Kick-off: bronchoscopy training simulator cart

Teaching hospitals want doctors to practise bronchoscopy before they meet a patient. Our dealers in training equipment ask for a wheeled simulator: the trainee feeds a dummy scope through a soft nose or mouth, two touch screens show the airway, and two holders keep scope and tools at hand. We plan 100 a year. Dealers repair it on site, so the computer must come out with hand tools and the scope without any.

- Entry: at most 900 mm high at its lowest, raised under power by at least 150 mm at 10 mm/s.
- Scope: its tube is 6 mm thick. Follow at least 450 mm of insertion at up to 200 mm/s, and endless roll; resist insertion with 13 N.
- Screens, already chosen: 23 inch, 560 x 346 mm, 4.5 kg, VESA 100. Allow 6 kg each. Centres settable from 1,300 to 1,450 mm, tilt 15 degrees each way.
- Holders: 1 kg each. Closed storage: 35 N.
- Computer, already chosen: 320 x 150 x 200 mm, 9 kg, 400 W. Whole cart: 230 V, 600 W, in rooms up to 30 °C.
- Body, wheels and push handle stay within 720 x 800 mm of floor; 100 kg at most.
- People lean on the front edge with 300 N and kick the foot of the body with 100 N.
- Loaded, and in any position, it stands on a 10 degree slope. At screen height it takes a push of 15% of its weight, as hospital equipment does.
- Nothing that descends may press a foot with over 150 N.
- Surfaces survive disinfectant wipes. A light on the front shows from across the room that it is on.
- Build cost: 9,000 euros. Tooling: 50,000 euros in all.

We assemble in house and have a general workshop. Suppliers cast, forge, mould, form, print, machine, cut, weld, extrude, coat and populate boards.

# The design

**What rises and what stays**

The entry must rise, so I first ask what hangs under it. Following the scope over 500 mm takes a straight track below the nose, and with its end plates and funnel that track is about 610 mm tall. In a body 830 mm high it takes up about three quarters of the height. A small entry on a telescoping neck would have to take the whole track along, and the body would need a sliding joint. Lifting everything, screens included, adds about 14 kg up high and moves the screens away from the eyes. So the whole body rides up a fixed column, with the track, the storage and the holders in it. Screens, computer and power supply stay with the chassis.

The rising part is about 35 kg with its payload, or 350 N. A 300 N lean makes 650 N, so I buy a 1,000 N actuator with 200 mm stroke at 10 mm/s and a self-locking screw. It pushes only, so it can never pull the skirt down onto a foot. Two carriages, 236 mm apart on one size 20 profile rail, guide the body. The front edge is about 440 mm ahead of the actuator: 300 N x 0.44 m / 0.236 m = 560 N per carriage, against 17.8 kN. One rail is enough.

The column is a 100 mm square 6063 extrusion with 4 mm walls, thickened to 8 mm under the rail and with four screw ports for M8. A steel tube would need welded end plates and a machined rail seat; this profile needs only a die, still to be priced against the tooling money.

**Reading a scope without slip**

Friction rollers on the tube would be compact, but they slip, and every slip is a lost millimetre or degree. I let the scope's tip lock into a carriage instead. It enters a funnel, and its slanted point turns a free collet until a key drops into the tip's keyway, so roll reads the same at each insertion. The collet turns in two small ball bearings over a 12 bit magnetic encoder. The carriage runs on two 8 mm ground rods. A slit pipe of 17 mm bore keeps the tube from buckling, and its 5 mm slit is narrower than the 6 mm tube.

The motor gives 54 mNm/A x 1.7 A = 92 mNm. A 20 tooth, 2 mm pitch pulley, with a pitch radius of 6.37 mm, would make that 14.4 N at the belt. The carriage, at about 0.3 kg, takes 3 N of it, so only about 11 N would remain, 2 N short. The drive pulley therefore has 16 teeth and a radius of 5.09 mm: 92 / 5.09 = 18 N, of which 15 N remain continuously, and 13 N needs 1.5 A. The idler keeps 20 teeth, and the motor sits 1.3 mm further in, so that the belt runs straight past the carriage. The motor needs no gearbox, and being coreless it has no cogging for the trainee to feel.

A short silicone lip holds the tip. I estimate that it lets go at about 7 N, so withdrawal can be resisted with less than insertion. I accept that, because the scope must come out by hand.

**Screens on one pole**

Both arms turn on one 35 x 3 mm steel pole on top of the column. Stretched out, a 6 kg screen sits about 615 mm from it; with the arm's own weight that is about 45 N m. Even if both arms could pull to one side, 90 N m on the section at the collar's cross hole (about 1,700 mm³) is 53 MPa, against 235 for S235. With two equal links, complete hubs stacked on the pole would put one screen 36 mm or more above the other. I interleave the eyes of the two links like a hinge, and the step shrinks to 12 mm.

For height, friction alone would have to hold 72 N x 0.24 m = 17.3 N m with the beams level. I use a parallelogram of 240 mm beams, which keeps the screen upright, with a 500 N gas spring across it. The spring balances 500 x 28 x 179 / (240 x its length), which is 52 to 61 N over the stroke. A 4.5 kg screen with about 1 kg of head and bracket and half the beams' weight is 58 N. A 6 kg screen would leave up to 4 N m to the disc springs that squeeze the pivots. At a friction coefficient of 0.15 I expect about 2.9 N m from them and a little more from the loaded bushes, so on this spring it may sink. A cart with 6 kg screens therefore gets gas springs filled to 500 x 72 / 58 = 620 N. They balance 64 to 76 N and leave at most 1.2 N m to the pivots, if their force were constant. A gas spring pushes harder when drawn in, so its maker's curve must enter these sums before it is ordered and tried; the model still has 500 N springs.

Elbow, pan and holder joints are spigots in plastic bushes under a disc spring. Links, posts and heads are milled from 6061; at 200 of each a year a casting would still need all its bores machined. Beams and screen brackets are laser-cut steel.

**Staying upright on a small footprint**

The rear castors stand on ears at x = ±234 mm, behind the pole, and the front ones at ±148 mm, where the body is narrow. The base is 10 mm steel: 400 x 560 x 10 mm weighs 17.6 kg, in the best place for ballast. Stops hold each shoulder to 45 degrees forward and 30 back.

**A skin that 100 a year can pay for**

One injection tool for a shell this size would eat the tooling budget. Front, sides and deck are formed from ABS sheet to a 4 mm wall; rear cover and door are cut flat. Eleven laser-cut ABS ribs, bonded inside, carry the shells on a frame of welded 25 x 2 mm tube. The entry dome is printed in PA12. I spend moulds only where nothing else serves: the silicone face, and the blue acrylic diffuser of the front light. Shells, dome and screen arms are painted or powder-coated.

The skirt hangs 28 mm over the floor. Rubber switching edges behind its front and side rims reach 8 mm lower and stop the lowering at 20 N. The rear corners are open to 104 mm.

**Leads, building and service**

The 24 V side draws 2.6 A for the screens, 0.3 A for fans, 2.1 A for the body and 3 A for the actuator: 8 A from an 8.8 A supply. Screen leads run up the column, under the links in a milled channel and along the beams, with free loops at the joints. Two leads hang in loops to the rising body.

Base, castors, column and rail come first, then the welded frame and actuator, then the lift's board, the computer and three plinth walls. Tray and tracker follow, then the front plinth wall; the tracker is built on a bench. Shells, deck, holders, pole and arms come next, and rear cover, handle and door close it up. The scope lies behind a rear door with magnets.

**Check against the brief**

- Entry: met; its seat is 781 mm high (limit 900) and rises 200 mm (150 asked) at 10 mm/s.
- Scope: 500 mm, 200 mm/s, endless roll and 13 N are met by calculation; the motor can hold 92 / 5.09 - 3 = 15 N continuously, and at 200 mm/s needs 2.1 + 4.3 = 6.4 of its 24 V.
- Screens: VESA 100 met; both centres reach 1,246 to 1,500 mm (1,300 to 1,450 asked); tilt is 20 degrees. Holding 6 kg is to be tested, with the 620 N gas spring that such a screen gets.
- Holders and storage: met for strength. 1 kg at 304 mm and the arm's weight, about 5 N m, make 54 MPa in the 10 mm spigot, against 650; 35 N at the tray's rear edge makes 35 x 165 / 277 mm³ = 21 MPa, against 140. Holder drag is to be tested.
- Power: to be measured, because the 85% below is a guess and little is to spare. Lifting only the body, the 24 V side draws 6.3 A, and at 85% efficiency 400 + 6.3 x 24 / 0.85 = 578 W. With the actuator at its full 3 A it would briefly be about 626 W, counting the feedback motor's 1.7 A at 24 V. The driver is therefore set to hold the motor to that current; through its bridge it then takes only 1.7 x 1.7 x 2.5 ohm = 7 W, or 0.3 A, which makes 400 + 6.6 x 24 / 0.85 = 586 W. Cooling at 30 °C is to be tested, above all at mid-lift, where the rear cover partly hides the fans.
- Floor space: met; 646 of 720 mm with the brake pedals turned out, about 733 of 800 mm from the handle to the front stop button.
- Mass: met, at an estimated 79 of 100 kg.
- Lean and kick: met for rail and actuator, as above, and for the skirt stays: a kick bends two of them with 100 x 282 / (2 x 132 mm³) = 107 MPa, against 235. Leaning gives 300 N x 0.16 m = 48 N m past the front wheels; the cart tips at about 60 N x 1.45 m = 87 N m. The shells are to be tested.
- Slope: missed. I estimate 10.4 degrees unloaded in the worst pose, but 8.5 sideways and 7.8 backward with every payload on.
- Push: missed. 15% of 79 kg is 116 N; about 60 N tips it in the worst pose. For both, the castors must move out on a wider base, within 720 x 800 mm, with the skirt widened round the front ones, and the arms' stops must cut their reach, and their height to 1,450 mm. The push then needs 0.15 x 1,450 = 218 mm from the centre of mass to the tipping line, and sideways there are 360 - 89 for a pedal - 30 for a wheel turned in = 241 mm, so arms and holders may shift that centre by only 23 mm; this must still be worked out for every loaded pose.
- Foot: missed at the rear and when an edge fails, and otherwise to be tested. If an edge fails, the body's 350 N comes down on the foot, and more if someone leans on it. The edges must end in a resistor, so that a safety relay notices one that is pressed, cut or shorted, and this relay must break the actuator's own lowering current, because a reversing relay can weld shut. Which relay, where it sits, and how the edges' own pair of cores reaches it over the lift loop must still be worked out. The rear has no edge, and its 104 mm gap is under ISO 13854's 120 mm for a foot: it must grow or get one.
- Wipes: to be tested on the painted ABS and on the bare acrylic diffuser, which alcohol can craze and which may need a hard coat.
- Light: fitted; visibility to be tested.
- Repair: met for the computer, which needs only hand tools, though handle, holders and shells must come off, the deck be lifted, and the scope's track be unscrewed, because the computer has to be lifted over the front castors' nuts. Met for the scope: it lifts out of its bay by hand, and its lead parts at a push-pull plug. An unbroken lead would stay caught in a clip that must be unscrewed, so the clip holds the plug's socket instead.
- Cost and tooling: not costed; quotes for both must be added up before release. Formed shells, cut ribs and few moulds serve both.

Two more compromises: the stop button at the rear is out of the trainee's reach, so a second one sits on the front, between light and entry, where a trainee who leans on it also stops the drives; and with the body up and a screen down, the holders and the screen overlap in height by up to 83 mm, so the user must keep them apart. A scope in its fork stands about 160 mm higher still, more than shorter travels could clear, so a label above the lift switch tells the user to swing the holders clear of both screens first. A label stops nothing, so this stays open: the lift must also halt when a holder or scope meets a screen, at a current still to be worked out.

**Open points**

Not yet in the model that follows:

- holding up its release: stance, skirt and arm stops, monitored edges, rear foot gap, lift that halts on contact, gas springs for 6 kg screens

design.py (build123d, millimetres) builds the pieces and their assembly, and ends with product, the parts list, where each made piece names the folder of its shop programs. Part 1 of 5:

FILE: design.py
"""Bronchoscopy training simulator: a cart whose body rides up a fixed column, with two touch screens and two instrument holders."""

import functools
import math

from build123d import *


SIDES = (-1, 1)  # left, right
PITCH = {3: 0.5, 4: 0.7, 5: 0.8, 6: 1, 8: 1.25, 12: 1.75, 22: 1}
CLEAR = {3: 3.4, 4: 4.5, 5: 5.5, 6: 6.6, 8: 9}
SUNK = {3: 6.8, 5: 11.3, 8: 18}  # countersinks for ISO 10642
LEAD_IN, EDGE_BREAK = 0.5, 0.3
UP, DOWN, FRONT, BACK, LEFT, RIGHT = (0, 0, 1), (0, 0, -1), (0, -1, 0), (0, 1, 0), (-1, 0, 0), (1, 0, 0)
ON = (Align.CENTER, Align.CENTER, Align.MIN)
UNDER = (Align.CENTER, Align.CENTER, Align.MAX)
UPRIGHT = Rot(90, 0, 0)  # stands a flat piece up, its thickness toward the front

# Body
SKIRT, TOP, REAR, WALL = 28, 830, 325, 4
GLUE = 0.1  # bond line
SEAM, SEAM_Y, SEAM_X, SEAM_Z = 0.6, -100, 180, 822  # where the shells meet
BODY_ROWS = [  # the inside of the shells: z, front y, crease x and y, ridge x and y, valley x and y, belly x, rear corner x
    (-60, -304, 133, -298, 223, -269, 237, -124, 294, 257),
    (60, -310, 131, -303, 223, -267, 237, -124, 295, 257),
    (190, -320, 129, -312, 223, -257, 236, -121, 296, 257),
    (320, -328, 127, -319, 223, -242, 233, -114, 295, 253),
    (430, -331, 126, -322, 223, -216, 230, -99, 288, 237),
    (519, -326, 126, -317, 222, -186, 227, -75, 270, 216),
    (579, -316, 127, -306, 221, -157, 224, -50, 234, 198),
    (624, -303, 128, -292, 221, -121, 219, -20, 206, 191),
    (668, -287, 130, -274, 221, -78, 213, 20, 202, 190),
    (709, -262, 135, -246, 219, -12, 209, 75, 200, 190),
    (742, -224, 145, -204, 214, 61, 206, 130, 198, 190),
    (766, -164, 160, -131, 208, 128, 202, 178, 196, 190),
    (789, -74, 178, -30, 203, 178, 199, 212, 195, 190),
    (808, 35, 189, 78, 199, 211, 197, 234, 194, 190),
    (822, 135, 190, 165, 195, 230, 194, 246, 192, 189),
    (826, 195, 171, 208, 181, 238, 181, 252, 180, 177),
]
GRIP_CORNERS, GRIP_R, GRIP_FLOOR, GRIP_SLOPE, GRIP_BLEND = [(256, 694), (146, 668), (118, 606), (244, 630)], 12, 190, 45, 6  # recess in each side: y, z
VENT_D, VENT_PITCH, VENT_COUNT, VENT_START = 6, (16, 12), (16, 11), (-50, 156)
LIGHT_TILT = 35  # the light's slot and the entry's hole are cut this far above level
LIGHT_OUTER = [(0, 221), (83, 221), (97, 385), (117, 497)]  # x, and distance up the slope
LIGHT_INNER = [(0, 257), (67, 257), (78, 385), (101, 501)]
LIGHT_CORNERS, LIGHT_FLANGE, LIGHT_PROUD, LIGHT_WALL, LIGHT_DRAFT = (30, 18), 9, 0.8, 3, 0.6
LIGHT_FILLET, LIGHT_RELIEF = LIGHT_WALL / 2, (3.5, 1.4)  # inside corners; a groove this wide and deep keeps the flange's root clear of the slot's edge
LIGHT_BACK, LIGHT_SPAN = WALL + LIGHT_WALL + LIGHT_RELIEF[1] / 2, (535, 650)  # under the face; out along the slope's normal
LIGHT_FEED = (-50, -320, 522)  # where the strip's lead is soldered
ENTRY_Y, ENTRY_HOLE_D, ENTRY_HOLE_AT = -170, 58, 528
EGG_AT, EGG_SLOPE, EGG_LONG, EGG_ROUND, EGG_WALL = (-203, 701), 42, 116, 72, 3
EGG_RIM_R = 0.6  # the rim is blunt where it runs out on the shell
TRIM_Y, TRIM_T = (-234, -213), 3.2
FACE_Z, FACE_SLOPE, THROAT_D = 781, 10, 46  # seat of the nose and mouth panel
FACE_PEG_Y, FACE_PEG_D = 36, 8  # clocks the panel
RIB_T, INSERT_HOLE, LEDGE_T, RIB_LAP = 10, 6, 4.5, 11
DECK_RIB_X, DECK_SCREW_X = SEAM_X - 4, 116
SKIRT_RIB_Z, SKIRT_RIB_GAP, SKIRT_RIB_END = 80, 12, 192  # the gap is to the plinth
ARCH_Y, ARCH_Z, ARCH_R = 208, 104, 14  # the rear corners are open round the braked castors
EDGE_T, EDGE_Z = 8, (SKIRT - 8, SKIRT + 12)  # switching edge behind the skirt's rim
EDGE_WAYS, EDGE_WAY_D = {"front": (226, -140), "side": (244, -82)}, 10  # its leads pass the skirt ribs here

CASTOR_D, CASTOR_W, CASTOR_H, CASTOR_TRAIL = 75, 25, 100, 30
FRONT_CASTOR, REAR_CASTOR, CASTOR_SEAT = (148, -206), (234, 285), 24  # the rear pair is braked
CASTORS = [(s * x, y) for x, y in (FRONT_CASTOR, REAR_CASTOR) for s in SIDES]
BASE_T, BASE_X, BASE_Y = 10, 200, (-244, 316)
FLOOR = CASTOR_H + BASE_T
BASE_MID = sum(BASE_Y) / 2
SHEET = 1.5
PLINTH_H, PLINTH_FLANGE, PLINTH_SCREW_IN, PLINTH_CORNER = 180, 19, 12, 4.5
PLINTH_REAR_H, PLINTH_TONGUE = 208, (60, 144, 278)  # the rear wall overlaps the cover, and its tongues the plugs' notches, at the top of the lift
AIR_SLOT, AIR_PITCH, INTAKE_SLOTS, INTAKE_Z, EXHAUST_SLOTS = (56, 8), (12, 62), 25, 105, 9
PLINTH_SIDE_SCREWS, PLINTH_END_SCREWS = (-230, -100, 100, 230), (-90, 90)
FAN_SIDE, FAN_T, FAN_PITCH, FAN_X, FAN_Z = 120, 25, 105, 118, 137  # 120 mm fan standard
INLET_CUT, INLET_AT, INLET_NOTCH = (47.5, 27.5), (-105, 45), (66, 174)  # IEC 60320 C14 with switch and fuse
SERVICE_AT = (-INLET_AT[0], INLET_AT[1])  # the computer's button and sockets
COMPUTER_SIZE, COMPUTER_Y, COMPUTER_FEET = (320, 150, 200), -40, (280, 110)
SUPPLY_SIZE, SUPPLY_AT, SUPPLY_FEET, SUPPLY_RAISE = (215, 115, 30), (110, 146), (150, 50), 16
BOARD_SIZE, BOARD_HOLES, BOARD_T, STANDOFF_H = (100, 80), (90, 70), 1.6, 8
LIFT_PLUGS = {"supply": (34, 30), "left": (-14, 30), "right": (10, 30), "loop": (-31, 30), "actuator": (34, -30), "left fan": (-36, -30), "right fan": (-25, -30)}
TRACKER_PLUGS = {"loop": (-28, -30), "switch": (17, -33), "motor": (42, -16), "encoder": (42, 2), "stop": (42, 19), "gate": (-42, -8), "light": (-42, 12), "front stop": (-42, 25), "usb": (0, -42),
                 "left edge": (-34, 32), "front edge": (-24, 32), "roll": (-12, 32), "forceps": (1, 32), "scope": (18, 32), "right edge": (34, 32)}
LIFT_BOARD_AT, EARTH_AT, WALL_EARTH_AT = (-118, 125), (72, 275), (-152, 30)
TOOTHED_T = 0.6  # toothed washers as tightened; they bite through the coat
CLIP_T, CLIP_X, COLUMN_CLIP_AT, LOOP_D, LEAD_D = 1.2, 53, (228, 330), 6, 4
SCOPE_PLUG_D, SCOPE_PLUG_ENDS = 12, (-30, 26)  # the plug's lower and the socket's upper end, from where they meet

# Column and lift
POLE_Y, COLUMN_W, COLUMN_R, COLUMN_TOP = 245, 100, 14, 1122
COLUMN_WALL, COLUMN_PAD, COLUMN_PORTS, COLUMN_CORNER, COLUMN_THREAD = 4, (26, 8), 76, 20, 22
COLUMN_FRONT = POLE_Y - COLUMN_W / 2
COLUMN_GAP, CABLE_HOLE_D, CABLE_HOLE_Z = 3, 25, 180
CAP_T, CAP_BOSS, CAP_SOCKET, CAP_SLOT, CAP_SLOT_Y = 10, (52, 46), 50, (46, 13), 36.5
POLE_D, POLE_WALL, POLE_PLAY, POLE_TOP, POLE_BOLT_Z = 35, 3, 0.1, 1480, 1090
POLE_GROUND = POLE_D - 0.2  # leaves room for the coat in the bushes
POLE_FOOT = COLUMN_TOP - CAP_SOCKET
CAP_BORE = 34.5
POLE_SEAT = CAP_BORE + 0.05  # the pole's foot is pressed into the cap, H7/s6
LIFT_TRAVEL = 200
RAIL_Z, RAIL_L, RAIL_PITCH, RAIL_H, RAIL_SEAT = 531, 520, 60, 30, 9  # size 20 profile rail
RAIL_HOLES = [RAIL_Z + RAIL_PITCH * k for k in range(-4, 5)]
RUNNER_Z, RUNNER_HOLES = (313, 549), (32, 36)  # at each end of the stroke they stay 3 short of the rail's stops
STOP_D, STOP_H = 16, 18
STOP_Z = [RAIL_Z + s * (RAIL_L + STOP_D) / 2 for s in SIDES]
ACTUATOR_Y, ACTUATOR_PIN_H, ACTUATOR_L, ACTUATOR_FORK, LUG_T = 105, 24, 305, 21, 4
ACTUATOR_PINS = (FLOOR + ACTUATOR_PIN_H, FLOOR + ACTUATOR_PIN_H + ACTUATOR_L)
FOOT_W, FOOT_SCREWS = 50, [(26, -14), (26, 14)]

TUBE, TUBE_WALL, TUBE_R = 25, 2, 3
FRAME_X, FRAME_FRONT, FRAME_LEVELS = 160, -125, (372.5, 632.5)
NUT_FLANGE = 1
FRAME_FACE, FRAME_REAR = FRAME_FRONT - TUBE / 2, REAR - WALL - NUT_FLANGE - TUBE / 2
SLIDE_T, SLIDE_W, SLIDE_Z = 6, 80, (280, 645)
SLIDE_Y = COLUMN_FRONT - RAIL_H - SLIDE_T
FRAME_MID = SLIDE_Y - TUBE / 2
REAR_POST_Z, ROOT_ARM_Y, ROOT_THREAD = (332, TOP - WALL - TUBE), (224, 308), 15
PAD_SIZE, PAD_R, PAD_PITCH = (19, 36), 6, 24  # steel pads lead the holders' and the handle's screws through the plastic
FRONT_RIB_Z, SIDE_RIB_Y = (430, 580), ((-45, 185), (-70, 205))  # their screws
STAY_Y, STAY_W, STAY_T, STAY_FOOT, STAY_SCREWS = (SEAM_Y, 160), 22, 6, (24, 56), 36
STAY_X = BASE_X + SKIRT_RIB_GAP + STAY_W / 2
RIB_Z = [z + TUBE / 2 for z in FRAME_LEVELS]
TRAY_X, TRAY_Y, TRAY_SLOT, TRAY_LIP, MAT_T = 142, (-134, 312), (54, 75), 25, 5
TRAY_Z = FRAME_LEVELS[0] + TUBE / 2
TRAY_SCREW_X = (-104, 128)  # uneven, so that a cross tube turned over has its driver holes above them
LINER_H, LINER_END = 225, COLUMN_FRONT + COLUMN_R
COVER_Z, COVER_SCREW_Z, SWITCH_AT, STOP_BUTTON_AT, STOP_BUTTON_D = (ARCH_Z, 825), (355, 728), (100, 728), (-100, 750), 22
FRONT_STOP_AT, FRONT_STOP_TILT, FRONT_STOP_WALL, FRONT_STOP_FLAT = (0, -312.85, 602.1), 15.5, 3.4, 32  # the curved shell is cut flat under the front stop button and its nut
LIFT_LABEL, LIFT_LABEL_Z = (70, 36, 0.2), 765
DOOR_X, DOOR_Z, DOOR_GAP, DOOR_NOTCH_X = (-146, 162), (392, 706), 1, 70
HINGE_Z, HINGE_HOLES, HINGE_T, MAGNET_Z = (450, 650), (14, 12), 3, (470, 630)
HANDLE_X, HANDLE_Y, HANDLE_Z, HANDLE_SECTION, HANDLE_SCREWS = 184, 372, 842, (26, 8), 14
HANDLE_R, HANDLE_THREAD = 3, 11
BRACKET_T, BRACKET_Z, BRACKET_PAD_Z = 3, (762, 850), 782
BRACKET_SCREW_Z = tuple(BRACKET_PAD_Z + s * PAD_PITCH / 2 for s in SIDES)

# Screen arms
COLLAR_D, COLLAR_Z, RING_H = 48, (1130, 1158), 10
SHOULDER_RANGE, SHOULDER_PIN_R, SHOULDER_PIN_OUT, STOP_LUG_R = (-45, 30), 29, 9, 33
EYE_H, EYE_FLANGE, EYE_BORE, EYE_WEB = 10, 2, 39, COLLAR_D / 2 + 0.5  # ISO 3547 flanged bush 35 x 39 x 12
EYE_STEP = EYE_H + EYE_FLANGE
LINK_Z, LINK_ROOT_H = COLLAR_Z[1] + EYE_FLANGE, 2 * EYE_STEP + EYE_H
RING_Z = LINK_Z + EYE_STEP + LINK_ROOT_H + EYE_FLANGE + 0.4
COLLAR_PIN_Z, COLLAR_PIN_L, COLLAR_PIN_HOLE = [z + RING_H / 2 for z in (COLLAR_Z[0], RING_Z)], 45, 5.2
LINK_L, LINK_W, LINK_NECK, LINK_SLOPE, LINK_RISE = 230, 30, 66, 12, 89
CHANNEL_W, CHANNEL_DEEP, CHANNEL_SPAN, COVER_SCREWS = 20, 12, (48, 204), (92, 162)  # cable way along the link's underside
BOSS_D, BOSS_H = 44, 41
SPIGOT_D, SPIGOT_IN, SOCKET_D, SOCKET_L, SOCKET_WELL, GROOVE_R, GROOVE_DEEP = 16, 20, 18, 32, 27, 17, 4
STOP_PIN_D, STOP_PIN_HOLE, STOP_PIN_IN = 5, 4.98, 8
ELBOW_BEND, PAN_SWING, TILT_SWING = (0, 120), 60, 20  # the elbow bends forward from straight
ELBOW_MIDDLE, ELBOW_SWING = sum(ELBOW_BEND) / 2, (ELBOW_BEND[1] - ELBOW_BEND[0]) / 2
ELBOW_ANGLE, BEAM_ANGLE, BEAM_RANGE = 17, 45, (-20, 50)  # outward from straight ahead; above level
PIVOT_X, PIVOT_Z, PIVOT_GAP, PIVOT_D, PIVOT_BORE, LOBE_R = 6, 44, 28, 8, 10, 9.5
TONGUE_W, TONGUE_BACK, TONGUE_R, NOSE_R, FORK_GAP, FORK_FLOOR, BLEND_R = 30, 12, 10, 12, 13, 5, 7
BEAM_L, BEAM_W, BEAM_T, BEAM_WEB, BEAM_LIP, BEAM_CUT, BEAM_CLIP = 240, 36, 2, 12, 9, 15, 33
BEAM_COVER_SPAN, BEAM_COVER_T, BEAM_COVER_SKIRT = (19, 209), 1.5, 24
SPRING_AT, SPRING_EYE_T = 179, 10  # gas spring's pin along the upper beam
HEAD_REACH, HEAD_H = 40, PIVOT_GAP + 2 * LOBE_R
TILT_BORE, TILT_REACH, PAN_H, TILT_STOP_R, EAR_R, EAR_REACH, PLATE_T, FRICTION_T = 8.1, 48, 30, 17, 24, 28, 3, 1
VESA, VESA_UP = 100, 30  # VESA MIS-D 100 with M4
SCREEN_SIZE, SCREEN_DEEP, DISPLAY, DISPLAY_UP = (560, 346), (24, 42), (509, 286), 4

# Holder arms
ROOT_X, HOLDER_L, HOLDER_W, HOLDER_T, HOLDER_SLOPE, HOLDER_SWING = 181, 247, 32, 19, 20, 90
ROOT_BASE_H, ROOT_H, HOLDER_RISE, ROOT_SCREWS = 8, 31, 71, (-PAD_PITCH / 2, PAD_PITCH / 2)
HOLDER_Z = TOP + ROOT_BASE_H + 1
SMALL_SPIGOT_D, SMALL_SOCKET_D, SMALL_WELL, SMALL_GROOVE_R = 10, 12, (19, 6), 12.3
LUG_H, SPIGOT_RECESS = 25, (15, 1.2)
FORK = (68, (-25, 22), 45, 14, -90)  # diameter, from and to in z, bore, width of the slit, its angle from the rear
CUP = (76, (-47, 24), 62, 14, 0)
CUP_FLOOR, CUP_CHAMFER, CUP_OUTLET = 5, 2, 6  # the hole in the floor is this much wider than the slit

DEPTH_TRAVEL, CARRIAGE_SIZE, CARRIAGE_Z = 500, (80, 28, 45), 645
ROD_D, ROD_X, ROD_SEAT, BALL_BUSH_D, BUFFER_L, END_T = 8, 27, 4, 15, 14, 10
PIPE_D, PIPE_WALL, PIPE_SLIT, PIPE_SEAT, PIPE_SEAT_D, END_FRONT, GUARD_SCREWS = 20, 1.5, 5, 3, 20.3, -27, 90
END_Z = (CARRIAGE_Z - DEPTH_TRAVEL - BUFFER_L, CARRIAGE_Z + CARRIAGE_SIZE[2] + BUFFER_L)  # inner faces of the end plates
SPINE_T, SPINE_X = 8, (-49, 75)
SPINE_BACK = FRAME_FACE - NUT_FLANGE
SPINE_FRONT = SPINE_BACK - SPINE_T
SPINE_SCREW_X, RIBBON_AT, GATE_HOLE_AT, TRACKER_BOARD_AT, GATE_AT = 40, (-16, 440), (-34, 604), (15, 515), (-27, 668)
BELT_PITCH, BELT_T, BELT_SQUEEZE = 2, 1, 0.1  # GT2; the thickness is that of its back
PULLEY_X, PULLEY_Z, PULLEY_D, BELT_W, BELT_Y = 56, (141, 693), 20 * BELT_PITCH / math.pi, 6, SPINE_FRONT - 12.5  # the idler's 20 teeth
DRIVE_TEETH = 16
DRIVE_IN = (20 - DRIVE_TEETH) * BELT_PITCH / math.pi / 2  # the motor sits this much further in, so that the belt runs straight past the carriage
DRIVE_X = PULLEY_X - DRIVE_IN
JAW_T, JAW_HEEL, JAW_SCREW_Y = 5, (-12, -8), 3.5
MOTOR_D, MOTOR_PCD = 30, 22
BEARING, BEARING_SEAT, BEARING_GAP = (5, 11, 5), 11.02, 6  # 685, bonded in its seat
HOUSING_D, HOUSING_Z, HOUSING_FIN, HOUSING_FLANGE, ROLL_SENSOR = 15, (11, 35), 3, (42, 4), (8, 3)
GUIDE_SCREW_X, CLAMP_SCREWS = 13.5, [(16, 17), (16, 29)]
GUIDE_H, GUIDE_BORE, WIPER, WIPER_GRIP = 12, 7, (16, 1), 0.15
SLEEVE, COLLET_BORE, KEY_D, KEY_HOLE, KEY_L, KEY_Z = (5.8, 9, 2.5), 5.5, 2, 1.98, 5, 48
PARK_AT, PARK_MAGNET, PARK_SEAT = (15.5, 9), (6, 15), 4.2  # it ends 0.4 over a steel bolt on the parked carriage, and holds it with about 7 N

# Dummy scope, in the storage bay
SCOPE_AT, SCOPE_HEAD_D, SCOPE_L, SCOPE_HALF, SCOPE_WALL, SCOPE_TUBE_D = (96, 245), 52, 180, 17, 2.5, 6
SCOPE_SCREWS, ENCODER_HOLES, LEVER_SWING, LEVER_L, LEVER_LIFT, FORCEPS_STROKE = ((0, -46), (7.5, -150)), 13.5, 40, 30, 1.3, 15
SCOPE_NOSE, SCOPE_TUBE_BORE, TUBE_TURN_Y, TUBE_END_Y = 26, 4, -92, 230
PORT_Y, PORT_ANGLE, PORT_L, PORT_D, PORT_BORE = -170, 25, 62, 10, 2.8  # working channel, from the insertion tube's mouth out through the side
TOOL_SENSOR, TOOL_SENSOR_AT, TOOL_SENSOR_GAP = (8, 8, 3), 15, 2.5
SUCTION_Y, SUCTION_CUT, BOOT_D, BOOT_L = -68, (10, 10), 7, 14
TIP_NOSE, TIP_L, TIP_SPIGOT, KEYWAY_L, SHOE_SLOPE, SHOE_ROOF = 14, 22, 8, 12.5, 50, 20
SCOPE_Z = TRAY_Z + SHEET + MAT_T + SCOPE_HALF


def polar(radius, angle):
    return radius * math.cos(math.radians(angle)), radius * math.sin(math.radians(angle))


def grid(width, depth, at=(0, 0)):
    return [(at[0] + i * width / 2, at[1] + j * depth / 2) for i in SIDES for j in SIDES]


def level(points, z):
    return [(x, y, z) for x, y in points]


def to_left(corners):
    """The same corners on the left."""
    return [(-x, *rest) for x, *rest in corners]


def aim(at, way):
    """The place whose z axis points along way."""
    return Location(Plane(tuple(at), z_dir=way))


def zone(x0, x1, y0, y1, z0, z1):
    return Solid.make_box(x1 - x0, y1 - y0, z1 - z0, Plane((x0, y0, z0)))


def holes(points, way, d, depth, mouth=0.0):
    """Holes from these points along way; mouth is the diameter of a 90 degree chamfer or countersink."""
    with Locations(*[aim(p, way) for p in points]):
        Cylinder(d / 2, depth, align=ON, mode=Mode.SUBTRACT)
        if mouth:
            Cone(mouth / 2, d / 2, (mouth - d) / 2, align=ON, mode=Mode.SUBTRACT)


def tapped(points, way, thread, depth):
    """Blind threads, drilled three pitches deeper."""
    holes(points, way, thread, depth)
    holes(points, way, round(thread - PITCH[thread] + 0.001, 1), depth + 3 * PITCH[thread])


def outline(corners):
    """A sketch through corners (x, y) or (x, y, radius)."""
    with BuildSketch() as sketch:
        Polygon(*[c[:2] for c in corners], align=None)
        for x, y, radius in (c for c in corners if len(c) > 2):
            fillet(sketch.vertices().sort_by_distance((x, y, 0))[0], radius)
    return sketch.sketch


def turned(profile):
    """A solid of revolution about z through (diameter, z)."""
    with BuildPart() as part:
        revolve(Plane.XZ * outline([(d / 2, z) for d, z in profile]), Axis.Z)
    return part.part


def ring(bore, outside, height):
    return turned([(bore, 0), (outside, 0), (outside, height), (bore, height)])


def disc(d, height):
    return turned([(0, 0), (d, 0), (d, height), (0, height)])


def arc_slot(radius, middle, swing, pin):
    """The slot in which a pin swings that far to each side of middle and stops."""
    width = pin + 0.4
    reach = swing - math.degrees(0.15 / radius)
    with BuildSketch() as sketch:
        with BuildLine():
            path = CenterArc((0, 0), radius, middle - reach, 2 * reach)
        SlotArc(path, width)
    return sketch.sketch


def angle_section(flat, high, t):
    """An L with its outer corner at the origin, bent at a radius of one thickness."""
    return outline([(0, 0, 2 * t), (flat, 0), (flat, t), (t, t, t), (t, high), (0, high)])


def channel_section(width, high, t):
    """A U that stands on y = 0, bent at a radius of one thickness."""
    w = width / 2
    return outline([(-w, 0, 2 * t), (w, 0, 2 * t), (w, high), (w - t, high), (w - t, t, t), (t - w, t, t), (t - w, high), (-w, high)])


# ---------------------------------------------------------------- body shells
def guide(row):
    """The control points of one level of the body, all the way round from the middle of the rear."""
    z, front, cx, cy, rx, ry, vx, vy, belly, rear = row
    back = REAR - WALL - 13 * (z == TOP - WALL)
    draft, flat = 0.09 * max(rear - 190, 0), min(rear - 41, SEAM_X - 8)  # the side shell's rear face leans forward
    nose, crease, ridge, valley, corner = (Vector(x, y, z) for x, y in ((cx / 2, front), (cx, cy), (rx, ry), (vx, vy), (rear, back - 1.5 * draft)))
    side = [Vector(x, vy + (back - vy) * f, z) for x, f in ((vx + (belly - vx) * 0.85, 0.22), (belly, 0.5), (rear + (belly - rear) * 0.8, 0.72))]
    half = [nose, crease + (nose - crease) * 0.28, crease, crease + (ridge - crease) * 0.16, ridge + (crease - ridge) * 0.3, ridge, ridge + (valley - ridge) * 0.35,
            valley, *side, corner + (side[2] - corner) * 0.5, corner, Vector(rear - 21, back - draft, z), Vector(flat, back, z), Vector(flat / 2, back, z)]
    return [(0, back, z), *((-p.X, p.Y, z) for p in half[::-1]), (0, front, z), *map(tuple, half)]


def blend(points, t):
    """The point at t on the cubic B-spline of these control points."""
    i = min(max(int(t), 0), len(points) - 4)
    s = t - i
    weights = ((1 - s) ** 3, 3 * s**3 - 6 * s**2 + 4, -3 * s**3 + 3 * s**2 + 3 * s + 1, s**3)
    return tuple(sum(p[k] * w for p, w in zip(points[i:i + 4], weights)) / 6 for k in range(3))


@functools.cache
def skin(depth=0.0):
    """The body as one solid, lofted through its levels, this far under its outer face."""
    rows = [[r[-1], *r, *r[:2]] for r in map(guide, BODY_ROWS)]
    first, last = ([tuple(2 * p - q for p, q in zip(u, v)) for u, v in zip(a, b)] for a, b in (rows[:2], rows[:-3:-1]))
    columns = list(zip(first, *rows, last))
    around, levels, step = 2 * (len(columns) - 3), 2 * (len(rows) - 1), 0.01
    sections = []
    for j in range(levels + 1):
        here, above = ([blend(c, j / 2 + d) for c in columns] for d in (0, step))
        points = []
        for t in (i / 2 for i in range(around)):
            p = Vector(blend(here, t))
            normal = (Vector(blend(here, t + step)) - Vector(blend(here, t - step))).cross(Vector(blend(above, t)) - p).normalized()
            q = p + normal * (WALL - depth)
            points.append(Vector(q.X, q.Y, TOP - depth if j else p.Z) if j in (0, levels) else q)
        sections.append(Wire([Edge.make_spline(points, periodic=True, parameters=list(range(around + 1)))]))
    return Solid.make_loft(sections)


def layer(region, outer, inner):
    """What lies in region between two depths under the body's face."""
    return region.intersect(skin(outer)).solid().cut(skin(inner))


SLOPE_PLANE = Plane((0, 0, 0), (1, 0, 0), (0, *polar(1, 180 - LIGHT_TILT)))
FRONT_STOP = aim(FRONT_STOP_AT, (0, *polar(1, 180 - FRONT_STOP_TILT)))
FRONT_ZONE = (-400, 400, -400, SEAM_Y - SEAM, SKIRT, 900)
SIDE_ZONE = (SEAM_X + SEAM, 400, SEAM_Y, 400, SKIRT, 900)
DECK_ZONE = [(SEAM_Y, 730), (100, 730), (300, SEAM_Z), (REAR - WALL - SEAM, SEAM_Z), (REAR - WALL - SEAM, 900), (SEAM_Y, 900)]  # y, z


def light_outline(grow=0.0):
    """The U of light, as seen down the slope."""
    with BuildSketch() as sketch:
        with BuildLine():
            for points, radius in zip((LIGHT_OUTER, LIGHT_INNER), LIGHT_CORNERS):
                foot = FilletPolyline(*points[:3], radius=radius)
                TangentArc(points[2], points[3], tangent=foot % 1)
            tips = Vector(LIGHT_OUTER[3]), Vector(LIGHT_INNER[3])
            SagittaArc(*tips, -0.45 * (tips[0] - tips[1]).length)
            mirror(about=Plane.YZ)
        make_face()
        if grow:
            offset(amount=grow)
    return sketch.sketch


def down_slope(sketch):
    return extrude(SLOPE_PLANE.offset(520) * sketch, 220, SLOPE_PLANE.z_dir, mode=Mode.PRIVATE).solid()


def make_front_shell():
    with BuildPart() as shell:
        add(layer(zone(*FRONT_ZONE), 0, WALL))
        add(down_slope(light_outline()), mode=Mode.SUBTRACT)
        holes([SLOPE_PLANE.from_local_coords((0, ENTRY_HOLE_AT, 520))], SLOPE_PLANE.z_dir, ENTRY_HOLE_D, 120)
        for z, side in ((0, UP), (-FRONT_STOP_WALL, DOWN)):  # flats for the stop button and its ring nut
            holes([point(FRONT_STOP, z=z)], way(FRONT_STOP, *side), FRONT_STOP_FLAT, WALL)
        holes([FRONT_STOP.position], way(FRONT_STOP, *DOWN), STOP_BUTTON_D + 0.3, 2 * WALL)
    return shell.part


def grip_recess(depth=0.0):
    """The room of the recess in the right side, grown by depth."""
    with BuildSketch() as floor:
        add(outline([(*c, GRIP_R) for c in GRIP_CORNERS]))
        if depth:
            offset(amount=depth * math.tan(math.radians(45 - GRIP_SLOPE / 2)))
    room = Solid.extrude_taper((Plane.YZ.offset(GRIP_FLOOR - depth) * floor.sketch).face(), Vector(70, 0, 0), -GRIP_SLOPE)
    return room.fillet(GRIP_BLEND + depth, room.faces().sort_by(Axis.X)[0].edges())


def vent_holes():
    """Rows of holes, less three at each upper corner."""
    columns, rows = VENT_COUNT
    return [(VENT_START[0] + i * VENT_PITCH[0], VENT_START[1] + j * VENT_PITCH[1]) for j in range(rows) for i in range(columns) if min(i, columns - 1 - i) + rows - 1 - j > 1]


def side_form(region, depth):
    """The body's right side within region, with its recess, this far under the face."""
    with BuildPart() as side:
        add(region.intersect(skin(depth)))
        add(grip_recess(depth), mode=Mode.SUBTRACT)
        rim = next(wire for face in side.faces() for wire in face.inner_wires())
        fillet(rim.edges(), GRIP_BLEND + WALL - depth)
    return side.part


@functools.cache
def make_right_shell():
    x0, x1, y0, y1, z0, z1 = SIDE_ZONE
    with BuildPart() as shell:
        add(side_form(zone(*SIDE_ZONE), 0))
        add(side_form(zone(x0 - 5, x1, y0 - 5, y1, z0 - 5, z1), WALL), mode=Mode.SUBTRACT)
        holes([(310, y, z) for y, z in vent_holes()], LEFT, VENT_D, 60)
        extrude(Plane.YZ * outline([(ARCH_Y, 0), (y1, 0), (y1, ARCH_Z), (ARCH_Y, ARCH_Z, ARCH_R)]), x1, RIGHT, mode=Mode.SUBTRACT)
    return shell.part


def mirrored(piece):
    with BuildPart() as part:
        add(mirror(piece, Plane.YZ, mode=Mode.PRIVATE))
    return part.part


def make_left_shell():
    return mirrored(make_right_shell())


DECK_OPENING, PAD_WINDOW = COLUMN_W + 2 * COLUMN_GAP, (PAD_SIZE[0] + 1, PAD_SIZE[1] + 1, PAD_R + 0.5)


def make_deck():
    with BuildPart() as deck:
        add(layer(extrude(Plane.YZ.offset(-SEAM_X) * outline(DECK_ZONE), 2 * SEAM_X, RIGHT, mode=Mode.PRIVATE).solid(), 0, WALL))
        with BuildSketch(Plane.XY.offset(TOP + 1)):
            with Locations((0, POLE_Y)):
                RectangleRounded(DECK_OPENING, DECK_OPENING, COLUMN_R + COLUMN_GAP)
            with Locations(*[(s * FRAME_X, POLE_Y) for s in SIDES]):  # under the holders' bases
                RectangleRounded(*PAD_WINDOW)
        extrude(amount=-15, mode=Mode.SUBTRACT)
    return deck.part


def make_deck_ledge():
    """Bonded under the front shell's rear edge; the deck's front lies on it"""
    with BuildPart() as ledge:
        add(layer(zone(-120, 120, SEAM_Y - 18, SEAM_Y + 16, 700, 820), WALL + GLUE, WALL + GLUE + LEDGE_T))
    return ledge.part


def former(plane, corners, gap=GLUE):
    """What the shells leave of these corners in that plane. Ribs are bonded while a master carrier holds them by their screw holes."""
    return plane.to_local_coords(skin(WALL + gap).intersect((plane * outline(corners)).face()).face())


def make_front_rib():
    """Bonded into the front shell and screwed to the carrier's front post"""
    inner, low, high = FRAME_X - 10, FRONT_RIB_Z[0] - 15, FRONT_RIB_Z[1] + 15
    with BuildPart() as rib:
        with BuildSketch():
            add(former(Plane.XZ.offset(RIB_T - FRAME_FACE), [(inner, low, 5), (260, low), (260, high), (inner, high, 5)]))
            with Locations((FRAME_X + 28, sum(FRONT_RIB_Z) / 2)):
                with GridLocations(0, 55, 1, 3):
                    RectangleRounded(32, 44, 8, mode=Mode.SUBTRACT)
        extrude(amount=RIB_T)
        holes([(FRAME_X, z, 0) for z in FRONT_RIB_Z], UP, INSERT_HOLE, RIB_T)
    return rib.part


def side_rib(storey, rear, windows=()):
    """Bonded into the side shell; it lies on a side rail of the carrier, and its front end backs the front shell's edge"""
    inner, front = FRAME_X - 11, SEAM_Y - RIB_LAP
    with BuildPart() as rib:
        with BuildSketch():
            add(former(Plane.XY.offset(RIB_Z[storey] + RIB_T), [(inner, front, 5), (320, front), *rear, (inner, rear[-1][1], 5)]))
            for corners in windows:
                add(outline([(*c, 6) for c in corners]), mode=Mode.SUBTRACT)
        extrude(amount=RIB_T)
        holes([(FRAME_X, y, 0) for y in SIDE_RIB_Y[storey]], UP, CLEAR[4], RIB_T)
    return rib.part


def make_low_rib():
    return side_rib(0, [(320, 218)], [[(182, -72), (218, -72), (252, -8), (182, -8)], [(182, 2), (255, 2), (272, 62), (272, 96), (182, 96)], [(182, 106), (272, 106), (262, 202), (182, 202)]])


def make_high_rib():
    """Its tail is bonded to the floor of the grip's recess."""
    floor = GRIP_FLOOR - WALL - GLUE
    with BuildPart() as rib:
        add(side_rib(1, [(320, 80), (floor, 80, 5), (floor, 235)]))
        holes([(FRAME_X, y, 0) for y in SIDE_RIB_Y[0]], UP, HEAD_HOLE, RIB_T)
    return rib.part


def deck_rib(y, leg):
    """An arch that is bonded under the deck and stands on both high ribs"""
    half = [(DECK_RIB_X, 900), (DECK_RIB_X, RIB_Z[1] + RIB_T), *leg]
    with BuildPart() as rib:
        extrude(former(Plane.XZ.offset(RIB_T - y), half[::-1] + to_left(half)), RIB_T, UP)
    return rib.part


DECK_RIB_Y = (40, SLIDE_Y + RIB_T)


def make_deck_front_rib():
    return deck_rib(DECK_RIB_Y[0], [(145, RIB_Z[1] + RIB_T), (135, 760, 25)])


def make_deck_rear_rib():
    """Its legs reach down behind the upper middle tube and are screwed to it."""
    outer, inner, low = FRAME_INSIDE - 6, DECK_SCREW_X - 12, FRAME_LEVELS[1] - 11
    with BuildPart() as rib:
        add(deck_rib(DECK_RIB_Y[1], [(outer, RIB_Z[1] + RIB_T, 3), (outer, low, 5), (inner, low, 5), (inner, 690, 40), (135, 780, 20)]))
        holes([(s * DECK_SCREW_X, FRAME_LEVELS[1], 0) for s in SIDES], UP, CLEAR[4], RIB_T)
    return rib.part


SKIRT_SCREWS = [(STAY_X, y + k * STAY_SCREWS / 2) for y in STAY_Y for k in SIDES]  # the first holds the front shell, the others the side shell


def make_front_skirt_rib():
    """Bonded round the inside of the front skirt; its ends are screwed under the front stays"""
    x, seam = BASE_X + SKIRT_RIB_GAP, SEAM_Y - SEAM
    half = [(320, -400), (320, seam), (x, seam), (x, BASE_Y[0] - SKIRT_RIB_GAP, 20)]
    with BuildPart() as rib:
        extrude(former(Plane.XY.offset(SKIRT_RIB_Z + RIB_T / 2), half + to_left(half)[::-1], 0.5), RIB_T, UP)
        holes(level([SKIRT_SCREWS[0], *to_left(SKIRT_SCREWS[:1])], 0), UP, CLEAR[5], RIB_T)
        holes(level(to_left([EDGE_WAYS["front"]]), 0), UP, EDGE_WAY_D, RIB_T)
    return rib.part


def make_side_skirt_rib():
    """Bonded into the side skirt and screwed under two stays"""
    x = BASE_X + SKIRT_RIB_GAP
    with BuildPart() as rib:
        extrude(former(Plane.XY.offset(SKIRT_RIB_Z + RIB_T / 2), [(x, SEAM_Y), (320, SEAM_Y), (320, SKIRT_RIB_END), (x, SKIRT_RIB_END, 5)]), RIB_T, UP)
        extrude(outline([(x + 14, y, 6) for y in (125, -50)] + [(x + 36, -50, 6), (x + 60, 20, 6), (x + 60, 125, 6)]), RIB_T, UP, mode=Mode.SUBTRACT)  # lets air in
        holes(level(SKIRT_SCREWS[1:], 0), UP, CLEAR[5], RIB_T)
        holes([(*EDGE_WAYS["side"], 0)], UP, EDGE_WAY_D, RIB_T)
    return rib.part


def switching_edge(x0, x1, y0, y1):
    """A bought rubber profile, bonded behind the skirt's rim; a foot under it opens its contacts and stops the lowering"""
    with BuildPart() as edge:
        add(layer(zone(x0, x1, y0, y1, *EDGE_Z), WALL + GLUE, WALL + GLUE + EDGE_T))
    return edge.part


def sloped_skin(depth):
    """The skin with the slope's normal as z."""
    return SLOPE_PLANE.to_local_coords(skin(depth))


def light_band(grow):
    """The U of light along the slope's normal, narrowing outward."""
    return extrude(Pos(0, 0, LIGHT_SPAN[0]) * light_outline(grow), LIGHT_SPAN[1] - LIGHT_SPAN[0], UP, taper=LIGHT_DRAFT, mode=Mode.PRIVATE).solid()


def rounded_floor(room):
    """A hollow of the diffuser, rounded along its curved floor."""
    return room.fillet(LIGHT_FILLET, room.faces().filter_by(GeomType.BSPLINE)[0].edges())


@functools.cache
def light_channel():
    return rounded_floor(light_band(-LIGHT_WALL).intersect(sloped_skin(LIGHT_WALL - LIGHT_PROUD)).solid())


@functools.cache
def light_form():
    """The diffuser's front: the U, and round it a groove and the flange that is bonded behind the shell."""
    (wide, deep), seat = LIGHT_RELIEF, WALL + GLUE
    groove = rounded_floor(light_band(wide).cut(light_band(0)).cut(sloped_skin(seat + deep)).solid())
    rebate = light_band(LIGHT_FLANGE + 1).cut(light_band(wide / 2)).cut(sloped_skin(seat))
    with BuildPart() as form:
        add(light_band(LIGHT_FLANGE).intersect(sloped_skin(-LIGHT_PROUD)))
        add(groove, mode=Mode.SUBTRACT)
        add(rebate, mode=Mode.SUBTRACT)  # leaves the flange
    return form.part.solid()


@functools.cache
def make_diffuser():
    with BuildPart() as diffuser:
        add(light_form())
        add(light_channel(), mode=Mode.SUBTRACT)
        add(sloped_skin(LIGHT_BACK), mode=Mode.SUBTRACT)
    return diffuser.part


def make_light_strip():
    with BuildPart() as strip:
        add(layer(down_slope(light_outline(3)), LIGHT_BACK + GLUE, LIGHT_BACK + 1.6))
    return strip.part


# ---------------------------------------------------------------- entry
FACE_PLACE = Pos(0, ENTRY_Y, FACE_Z) * Rot(FACE_SLOPE, 0, 0)


def egg(grow=0.0):
    with BuildPart() as part:
        with BuildSketch():
            Ellipse(EGG_ROUND + grow, EGG_LONG + grow)
            split(bisect_by=Plane.YZ)
        revolve(axis=Axis.Y)
    return part.part.solid().moved(Pos(0, *EGG_AT) * Rot(EGG_SLOPE, 0, 0) * Rot(0, 90, 0))


def over_seat(lift=0.0):
    """All that lies over the seat of the nose and mouth panel."""
    return zone(-90, 90, -120, 120, lift, 90).moved(FACE_PLACE)


def make_entry_dome():
    outlet = END_Z[1] + END_T + GUIDE_H + 2
    throat = FACE_Z - 13
    with BuildPart() as dome:
        add(egg())
        add(over_seat(), mode=Mode.SUBTRACT)
        add(egg(-EGG_WALL).cut(over_seat(-EGG_WALL)), mode=Mode.SUBTRACT)
        add(skin(-GLUE), mode=Mode.SUBTRACT)
        fillet(dome.faces().filter_by(GeomType.BSPLINE)[0].outer_wire().edges(), EGG_RIM_R)
        with Locations((0, ENTRY_Y, 0)):  # funnel from nose and mouth to the tracker
            add(turned([(9, outlet), (13, outlet), (44, throat - 12), (THROAT_D + 9, throat), (THROAT_D + 9, FACE_Z + 8), (THROAT_D + 5, FACE_Z + 8), (THROAT_D + 5, throat + 1), (40, throat - 11)])
                .cut(over_seat(-1).moved(Pos(0, -ENTRY_Y, 0))))
        holes([FACE_PLACE.position], (FACE_PLACE * Pos(0, 0, -1)).position - FACE_PLACE.position, THROAT_D, EGG_WALL + 1)
        holes([point(FACE_PLACE, y=FACE_PEG_Y)], way(FACE_PLACE, *DOWN), FACE_PEG_D + 0.3, EGG_WALL + 1)
    return dome.part


def make_entry_trim():
    with BuildPart() as trim:
        add(egg(TRIM_T + GLUE))
        add(zone(-90, 90, *TRIM_Y, 700, 820), mode=Mode.INTERSECT)
        add(egg(GLUE), mode=Mode.SUBTRACT)
        add(skin(-0.5), mode=Mode.SUBTRACT)
    return trim.part


def make_face_panel():
    """Soft nose and mouth, seen from the crown of a lying patient; its neck has three barbs that snap under the seat"""
    neck = THROAT_D - 0.2
    with BuildPart() as face:
        add(egg(-0.5).moved(FACE_PLACE.inverse()))
        add(zone(-90, 90, -120, 120, 0, 90), mode=Mode.INTERSECT)
        add(zone(-90, 90, -120, -40, -1, 90), mode=Mode.SUBTRACT)
        with BuildSketch():
            add(outline([(0, -30, 3), (17, 0, 6), (-17, 0, 6)]))
        with BuildSketch(Plane.XY.offset(19)):
            add(outline([(0, -20, 2), (7, -8, 3), (-7, -8, 3)]))
        loft()
        add(turned([(neck - 6, 1), (neck, 1), (neck, -EGG_WALL - 0.2), (neck - 1, -EGG_WALL - 3), (neck - 6, -EGG_WALL - 3)]))
        bead = turned([(neck - 3, -EGG_WALL - 0.2), (neck + 1.6, -EGG_WALL - 0.2), (neck - 0.8, -EGG_WALL - 3), (neck - 3, -EGG_WALL - 3)])
        with PolarLocations(0, 3):
            add(bead.intersect(zone(0, 30, -6, 6, -10, 0)).solid())
        with Locations((0, FACE_PEG_Y, 0)):  # it seats one way round only
            add(turned([(0, 1), (FACE_PEG_D, 1), (FACE_PEG_D, -EGG_WALL), (FACE_PEG_D - 2, -EGG_WALL - 2), (0, -EGG_WALL - 2)]))
        with BuildSketch(Plane.XY.offset(-1)):
            with Locations((0, 11)):
                SlotOverall(24, 10)
            with Locations((-5.5, -5), (5.5, -5)):
                Circle(3.75)
        extrude(amount=30, mode=Mode.SUBTRACT)
    return face.part


DOOR_HINGE_X = DOOR_X[0] - DOOR_GAP / 2


def hinge_holes(side):
    return [(DOOR_HINGE_X + side * (FRAME_X + DOOR_HINGE_X), z + k * HINGE_HOLES[1]) for z in HINGE_Z for k in SIDES]


def air_slots(x, z, count):
    """Two rows of upright slots for the cooling air."""
    with BuildSketch() as slots:
        with Locations((x, z)):
            with GridLocations(*AIR_PITCH, count, 2):
                SlotOverall(*AIR_SLOT, rotation=90)
    return slots.sketch


def make_rear_cover():
    with BuildPart() as cover:
        with BuildSketch():
            with Locations((0, sum(COVER_Z) / 2)):
                RectangleRounded(2 * SEAM_X, COVER_Z[1] - COVER_Z[0], 4)
            with Locations((sum(DOOR_X) / 2, sum(DOOR_Z) / 2)):
                RectangleRounded(DOOR_X[1] - DOOR_X[0] + 2 * DOOR_GAP, DOOR_Z[1] - DOOR_Z[0] + 2 * DOOR_GAP, 10 + DOOR_GAP, mode=Mode.SUBTRACT)
            for s in SIDES:
                add(air_slots(s * FAN_X, FLOOR + FAN_Z, EXHAUST_SLOTS), mode=Mode.SUBTRACT)
            with Locations(*[(s * INLET_AT[0], COVER_Z[0]) for s in SIDES]):  # pass the mains plug and the data plugs
                RectangleRounded(INLET_NOTCH[0], 2 * (INLET_NOTCH[1] - COVER_Z[0]), 8, mode=Mode.SUBTRACT)
            with Locations(*[(s * SEAM_X, BRACKET_PAD_Z) for s in SIDES]):  # the handle stays on when the cover comes off
                RectangleRounded(68, 46, 3, mode=Mode.SUBTRACT)
            with Locations(*[(s * FRAME_X, z) for s in SIDES for z in COVER_SCREW_Z], *hinge_holes(-1)):
                Circle(CLEAR[5] / 2, mode=Mode.SUBTRACT)
            with Locations(SWITCH_AT):
                Rectangle(13, 19.2, mode=Mode.SUBTRACT)
            with Locations(STOP_BUTTON_AT):  # IEC 60947-5-1 hole 22.3
                Circle(STOP_BUTTON_D / 2 + 0.15, mode=Mode.SUBTRACT)
        extrude(amount=WALL)
    return cover.part


def make_door():
    with BuildPart() as door:
        with BuildSketch():
            with Locations((sum(DOOR_X) / 2, sum(DOOR_Z) / 2)):
                RectangleRounded(DOOR_X[1] - DOOR_X[0], DOOR_Z[1] - DOOR_Z[0], 10)
            with Locations((DOOR_X[1] - 45, sum(DOOR_Z) / 2)):  # finger pull
                SlotOverall(60, 24, rotation=90, mode=Mode.SUBTRACT)
            with Locations((DOOR_NOTCH_X, DOOR_Z[1])):  # the scope's lead comes out here while the door is shut
                SlotOverall(26, 10, rotation=90, mode=Mode.SUBTRACT)
            with Locations(*hinge_holes(1)):
                Circle(CLEAR[5] / 2, mode=Mode.SUBTRACT)
            with Locations(*[(DOOR_X[1] - 9, z) for z in MAGNET_Z]):
                Circle(4.05, mode=Mode.SUBTRACT)
        extrude(amount=WALL)
    return door.part


def make_handle_rail():
    with BuildPart() as rail:
        with BuildSketch(Plane.YZ):
            RectangleRounded(*HANDLE_SECTION, HANDLE_R)
        extrude(amount=HANDLE_X, both=True)
        for s in SIDES:
            tapped([(s * HANDLE_X, k * HANDLE_SCREWS / 2, 0) for k in SIDES], (-s, 0, 0), 4, HANDLE_THREAD)
    return rail.part


def make_right_bracket():
    outer, reach = HANDLE_X + BRACKET_T, HANDLE_Y + 15 - REAR
    low, high = BRACKET_Z
    with BuildPart() as bracket:
        extrude(Plane((outer, REAR, low), (0, 1, 0), UP) * angle_section(reach, outer - FRAME_X + 11, BRACKET_T), high - low, UP)
        shoulder = BRACKET_SCREW_Z[1] + 8
        side = outline([(REAR - 1, low), (REAR + reach, low, 8), (REAR + reach, high, 8), (REAR + 20, high, 8), (REAR + 12, shoulder, 4), (REAR - 1, shoulder)])
        extrude(Plane.YZ * side, outer + 1, RIGHT, mode=Mode.INTERSECT)
        holes([(FRAME_X, REAR, z) for z in BRACKET_SCREW_Z], BACK, CLEAR[5], BRACKET_T)
        holes([(outer, HANDLE_Y + k * HANDLE_SCREWS / 2, HANDLE_Z) for k in SIDES], LEFT, CLEAR[4], BRACKET_T)
    return bracket.part


def make_left_bracket():
    return mirrored(make_right_bracket())


# ---------------------------------------------------------------- chassis
def side_screws():
    return [(s * (BASE_X - PLINTH_SCREW_IN), BASE_MID + y) for s in SIDES for y in PLINTH_SIDE_SCREWS]


def end_screws():
    return [(x, y) for y in (BASE_Y[0] + PLINTH_SCREW_IN, BASE_Y[1] - PLINTH_SCREW_IN) for x in PLINTH_END_SCREWS]


def foot_screws():
    return [(s * (ACTUATOR_FORK / 2 + x), ACTUATOR_Y + y) for s in SIDES for x, y in FOOT_SCREWS]


COLUMN_SCREWS = grid(COLUMN_PORTS, COLUMN_PORTS, (0, POLE_Y))
COMPUTER_SCREWS = grid(*COMPUTER_FEET, (0, COMPUTER_Y))
SUPPLY_SCREWS = grid(*SUPPLY_FEET[::-1], SUPPLY_AT)
LIFT_BOARD_SCREWS = grid(*BOARD_HOLES, LIFT_BOARD_AT)


def make_base_plate():
    """Two ears carry the rear castors out into the body's corners, behind the pole."""
    (x, y), seat = REAR_CASTOR, CASTOR_SEAT
    half = [(BASE_X, BASE_Y[0], 4), (BASE_X, y - 2 * seat, 10), (x + seat, y - seat, 20), (x + seat, y + seat, 24), (BASE_X, BASE_Y[1], 40)]
    with BuildPart() as base:
        extrude(outline(half + to_left(half)[::-1]), BASE_T, UP)
        for points, d in ((COLUMN_SCREWS, CLEAR[8]), (COMPUTER_SCREWS, CLEAR[5]), (SUPPLY_SCREWS, CLEAR[4])):  # screws from below
            holes(level(points, 0), UP, d, BASE_T)
        for points, d in ((CASTORS, 12), (foot_screws(), 6), (side_screws() + end_screws() + [EARTH_AT], 4), (LIFT_BOARD_SCREWS, 3)):  # tapped, and countersunk on the open underside
            holes(level(points, 0), UP, d, BASE_T, d + 2 * EDGE_BREAK)
    return base.part


def plinth_panel(length, screws, height=PLINTH_H):
    """A wall on y = 0 whose foot points to +y."""
    with BuildPart() as panel:
        extrude(Plane.YZ.offset(-length / 2) * angle_section(PLINTH_FLANGE, height, SHEET), length, RIGHT)
        end, bend = length / 2, 2 * SHEET + 1
        mitred = [(-end, -1), (end, -1), (end, bend), (end - PLINTH_FLANGE + bend, PLINTH_FLANGE), (PLINTH_FLANGE - bend - end, PLINTH_FLANGE), (-end, bend)]
        extrude(outline(mitred), height, UP, mode=Mode.INTERSECT)
        holes([(x, PLINTH_SCREW_IN, 0) for x in screws], UP, CLEAR[4], SHEET)
    return panel.part


def make_plinth_side():
    with BuildPart() as panel:
        add(plinth_panel(BASE_Y[1] - BASE_Y[0] - 2 * PLINTH_CORNER, PLINTH_SIDE_SCREWS))
        extrude(Plane.XZ * air_slots(0, INTAKE_Z, INTAKE_SLOTS), SHEET, BACK, mode=Mode.SUBTRACT)  # from the side vent to the computer
    return panel.part


def make_plinth_front():
    return plinth_panel(2 * (BASE_X - PLINTH_CORNER), PLINTH_END_SCREWS)

def make_plinth_rear():
    x0, x1, top = PLINTH_TONGUE
    end = BASE_X - PLINTH_CORNER
    with BuildPart() as panel:
        add(plinth_panel(2 * end, PLINTH_END_SCREWS, top))
        half = [(end, 0), (end, PLINTH_REAR_H, 4), (x1, PLINTH_REAR_H, 4), (x1, top, 4), (x0, top, 4), (x0, PLINTH_REAR_H, 4)]
        add(across(outline(half + to_left(half)[::-1]), 4 * PLINTH_FLANGE), mode=Mode.INTERSECT)
        with BuildSketch(Plane.XZ):
            with Locations(INLET_AT, SERVICE_AT):
                RectangleRounded(*INLET_CUT, 1)
            with Locations(WALL_EARTH_AT, *[p for s in SIDES for p in grid(FAN_PITCH, FAN_PITCH, (s * FAN_X, FAN_Z))]):
                Circle(CLEAR[4] / 2)
            for x in (AIR_PITCH[0] * (k - EXHAUST_SLOTS // 2) for k in range(EXHAUST_SLOTS)):  # the fans' grilles, in line with the cover's slots
                with Locations(*[(s * FAN_X + x, FAN_Z) for s in SIDES]):
                    SlotOverall(2 * round(math.sqrt((FAN_SIDE / 2 - 4) ** 2 - x**2)), AIR_SLOT[1], rotation=90)
        extrude(amount=-SHEET, mode=Mode.SUBTRACT)
    return panel.part


def column_section():
    inside = COLUMN_W - 2 * COLUMN_WALL
    with BuildSketch() as room:
        Rectangle(inside, inside)
        with GridLocations(COLUMN_W - COLUMN_CORNER, COLUMN_W - COLUMN_CORNER, 2, 2):
            Rectangle(COLUMN_CORNER, COLUMN_CORNER, mode=Mode.SUBTRACT)
        with Locations((0, -COLUMN_W / 2)):  # the wall is thicker under the rail
            Rectangle(COLUMN_PAD[0], 2 * COLUMN_PAD[1], mode=Mode.SUBTRACT)
        fillet(room.vertices(), 1.5)
    with BuildSketch() as section:
        RectangleRounded(COLUMN_W, COLUMN_W, COLUMN_R)
        add(room.sketch, mode=Mode.SUBTRACT)
        with GridLocations(COLUMN_PORTS, COLUMN_PORTS, 2, 2):  # screw ports at the core size of M8
            Circle(3.4, mode=Mode.SUBTRACT)
    return section.sketch


COLUMN_L = COLUMN_TOP - CAP_T - FLOOR


def make_column():
    with BuildPart() as column:
        extrude(column_section(), COLUMN_L, UP)
        holes(level(grid(COLUMN_PORTS, COLUMN_PORTS), 0), UP, 8, COLUMN_THREAD)
        holes(level(grid(COLUMN_PORTS, COLUMN_PORTS), COLUMN_L), DOWN, 8, COLUMN_THREAD)
        holes([(0, -COLUMN_W / 2, z - FLOOR) for z in RAIL_HOLES + STOP_Z], BACK, 5, COLUMN_PAD[1])
        for s in SIDES:
            holes([(s * COLUMN_W / 2, 0, CABLE_HOLE_Z - FLOOR)], (-s, 0, 0), CABLE_HOLE_D, COLUMN_WALL)
            holes([(s * COLUMN_W / 2, COLUMN_CLIP_AT[0] - POLE_Y, COLUMN_CLIP_AT[1] - FLOOR)], (-s, 0, 0), TAPPING_PILOT, COLUMN_WALL)
    return column.part


def make_column_cap():
    with BuildPart() as cap:
        with BuildSketch():
            RectangleRounded(COLUMN_W, COLUMN_W, COLUMN_R)
            with Locations((0, CAP_SLOT_Y)):  # the screens' leads come up here
                SlotOverall(*CAP_SLOT, mode=Mode.SUBTRACT)
        extrude(amount=-CAP_T)
        with Locations((0, 0, -CAP_T)):
            Cylinder(CAP_BOSS[0] / 2, CAP_BOSS[1], align=UNDER)
        holes([(0, 0, 0)], DOWN, CAP_BORE, CAP_SOCKET, CAP_BORE + 2 * LEAD_IN)
        holes(level(grid(COLUMN_PORTS, COLUMN_PORTS), 0), DOWN, CLEAR[8], CAP_T, SUNK[8])
        holes([(-CAP_BOSS[0] / 2, 0, POLE_BOLT_Z - COLUMN_TOP)], RIGHT, CLEAR[6], CAP_BOSS[0])
    return cap.part


def make_pole():
    bore, length = POLE_D - 2 * POLE_WALL, POLE_TOP - POLE_FOOT
    with BuildPart() as pole:
        add(turned([(bore, 0), (POLE_SEAT, 0), (POLE_SEAT, CAP_SOCKET), (POLE_GROUND, CAP_SOCKET), (POLE_GROUND, length), (bore, length)]))
        holes([(-POLE_D / 2, 0, POLE_BOLT_Z - POLE_FOOT)], RIGHT, CLEAR[6], POLE_D)
        holes([(-POLE_D / 2, 0, z - POLE_FOOT) for z in COLLAR_PIN_Z], RIGHT, COLLAR_PIN_HOLE, POLE_D)
    return pole.part


def stop_lugs():
    """A ring with a lug in front and one behind; a link's stop pin swings between their flanks"""
    beside = math.degrees(math.asin((STOP_PIN_D / 2 + 0.05) / SHOULDER_PIN_R))
    front, back = SHOULDER_RANGE[0] - beside, SHOULDER_RANGE[1] + beside
    with BuildSketch() as plan:
        Circle(STOP_LUG_R)
        free = [(0, 0), *(polar(2 * STOP_LUG_R, angle) for angle in (front, 0, back))]
        for corners in (free, to_left(free)[::-1]):
            add(outline(corners) - Circle(COLLAR_D / 2, mode=Mode.PRIVATE), mode=Mode.SUBTRACT)
        fillet([v for v in plan.vertices() if Vector(v).length < COLLAR_D / 2 + 1 and abs(v.Y) > 1], 4.2)
        fillet([v for v in plan.vertices() if Vector(v).length > STOP_LUG_R - 1], 1.5)
    return plan.sketch


def pole_ring(height):
    """A cross pin keys it to the pole."""
    bore = POLE_D + POLE_PLAY
    with BuildPart() as collar:
        Cylinder(COLLAR_D / 2, height, align=ON)
        extrude(Plane.XY.offset(height) * stop_lugs(), RING_H, DOWN)
        for z, direction in ((0, UP), (height, DOWN)):
            holes([(0, 0, z)], direction, bore, height, bore + 2 * LEAD_IN)
        holes([(-COLLAR_D / 2, 0, RING_H / 2)], RIGHT, STOP_PIN_HOLE, COLLAR_D)
    return collar.part


def make_pole_collar():
    return pole_ring(COLLAR_Z[1] - COLLAR_Z[0])


def make_top_ring():
    return pole_ring(RING_H)


def make_rail_stop():
    return ring(CLEAR[5], STOP_D, STOP_H)


def make_actuator_foot():
    with BuildPart() as foot:
        extrude(Plane.XZ.offset(FOOT_W / 2) * angle_section(38, ACTUATOR_PIN_H + 10, LUG_T), FOOT_W, BACK)
        holes([(0, 0, ACTUATOR_PIN_H)], RIGHT, 6.2, LUG_T)
        holes(level(FOOT_SCREWS, 0), UP, CLEAR[6], LUG_T)
    return foot.part


# ---------------------------------------------------------------- carrier
FRAME_INSIDE = FRAME_X - TUBE / 2
RAIL_SPAN = (FRAME_FRONT + TUBE / 2, FRAME_REAR - TUBE / 2)
FRONT_POST_Z = (FRAME_LEVELS[0] - TUBE / 2, FRAME_LEVELS[1] + TUBE / 2)
NUT_HOLE, TAPPING_PILOT, HEAD_HOLE = 7, 3.3, 10  # a screw's head passes the near wall and bears on the far one


def square_tube(span):
    """Tube along z between two places."""
    with BuildPart() as tube:
        with BuildSketch(Plane.XY.offset(span[0])):
            RectangleRounded(TUBE, TUBE, TUBE_R)
            RectangleRounded(TUBE - 2 * TUBE_WALL, TUBE - 2 * TUBE_WALL, TUBE_R - TUBE_WALL, mode=Mode.SUBTRACT)
        extrude(amount=span[1] - span[0])
    return tube.part


def drilled_tube(span, places, d, depth):
    """The same with holes in its +y wall."""
    with BuildPart() as tube:
        add(square_tube(span))
        holes([(0, TUBE / 2, z) for z in places], FRONT, d, depth)
    return tube.part


POST_NUT_Z = [*COVER_SCREW_Z, *BRACKET_SCREW_Z]
HINGE_NUT_Z = [z for _, z in hinge_holes(-1)]


def make_right_post():
    return drilled_tube(REAR_POST_Z, POST_NUT_Z, NUT_HOLE, TUBE_WALL)


def make_left_post():
    return drilled_tube(REAR_POST_Z, POST_NUT_Z + HINGE_NUT_Z, NUT_HOLE, TUBE_WALL)
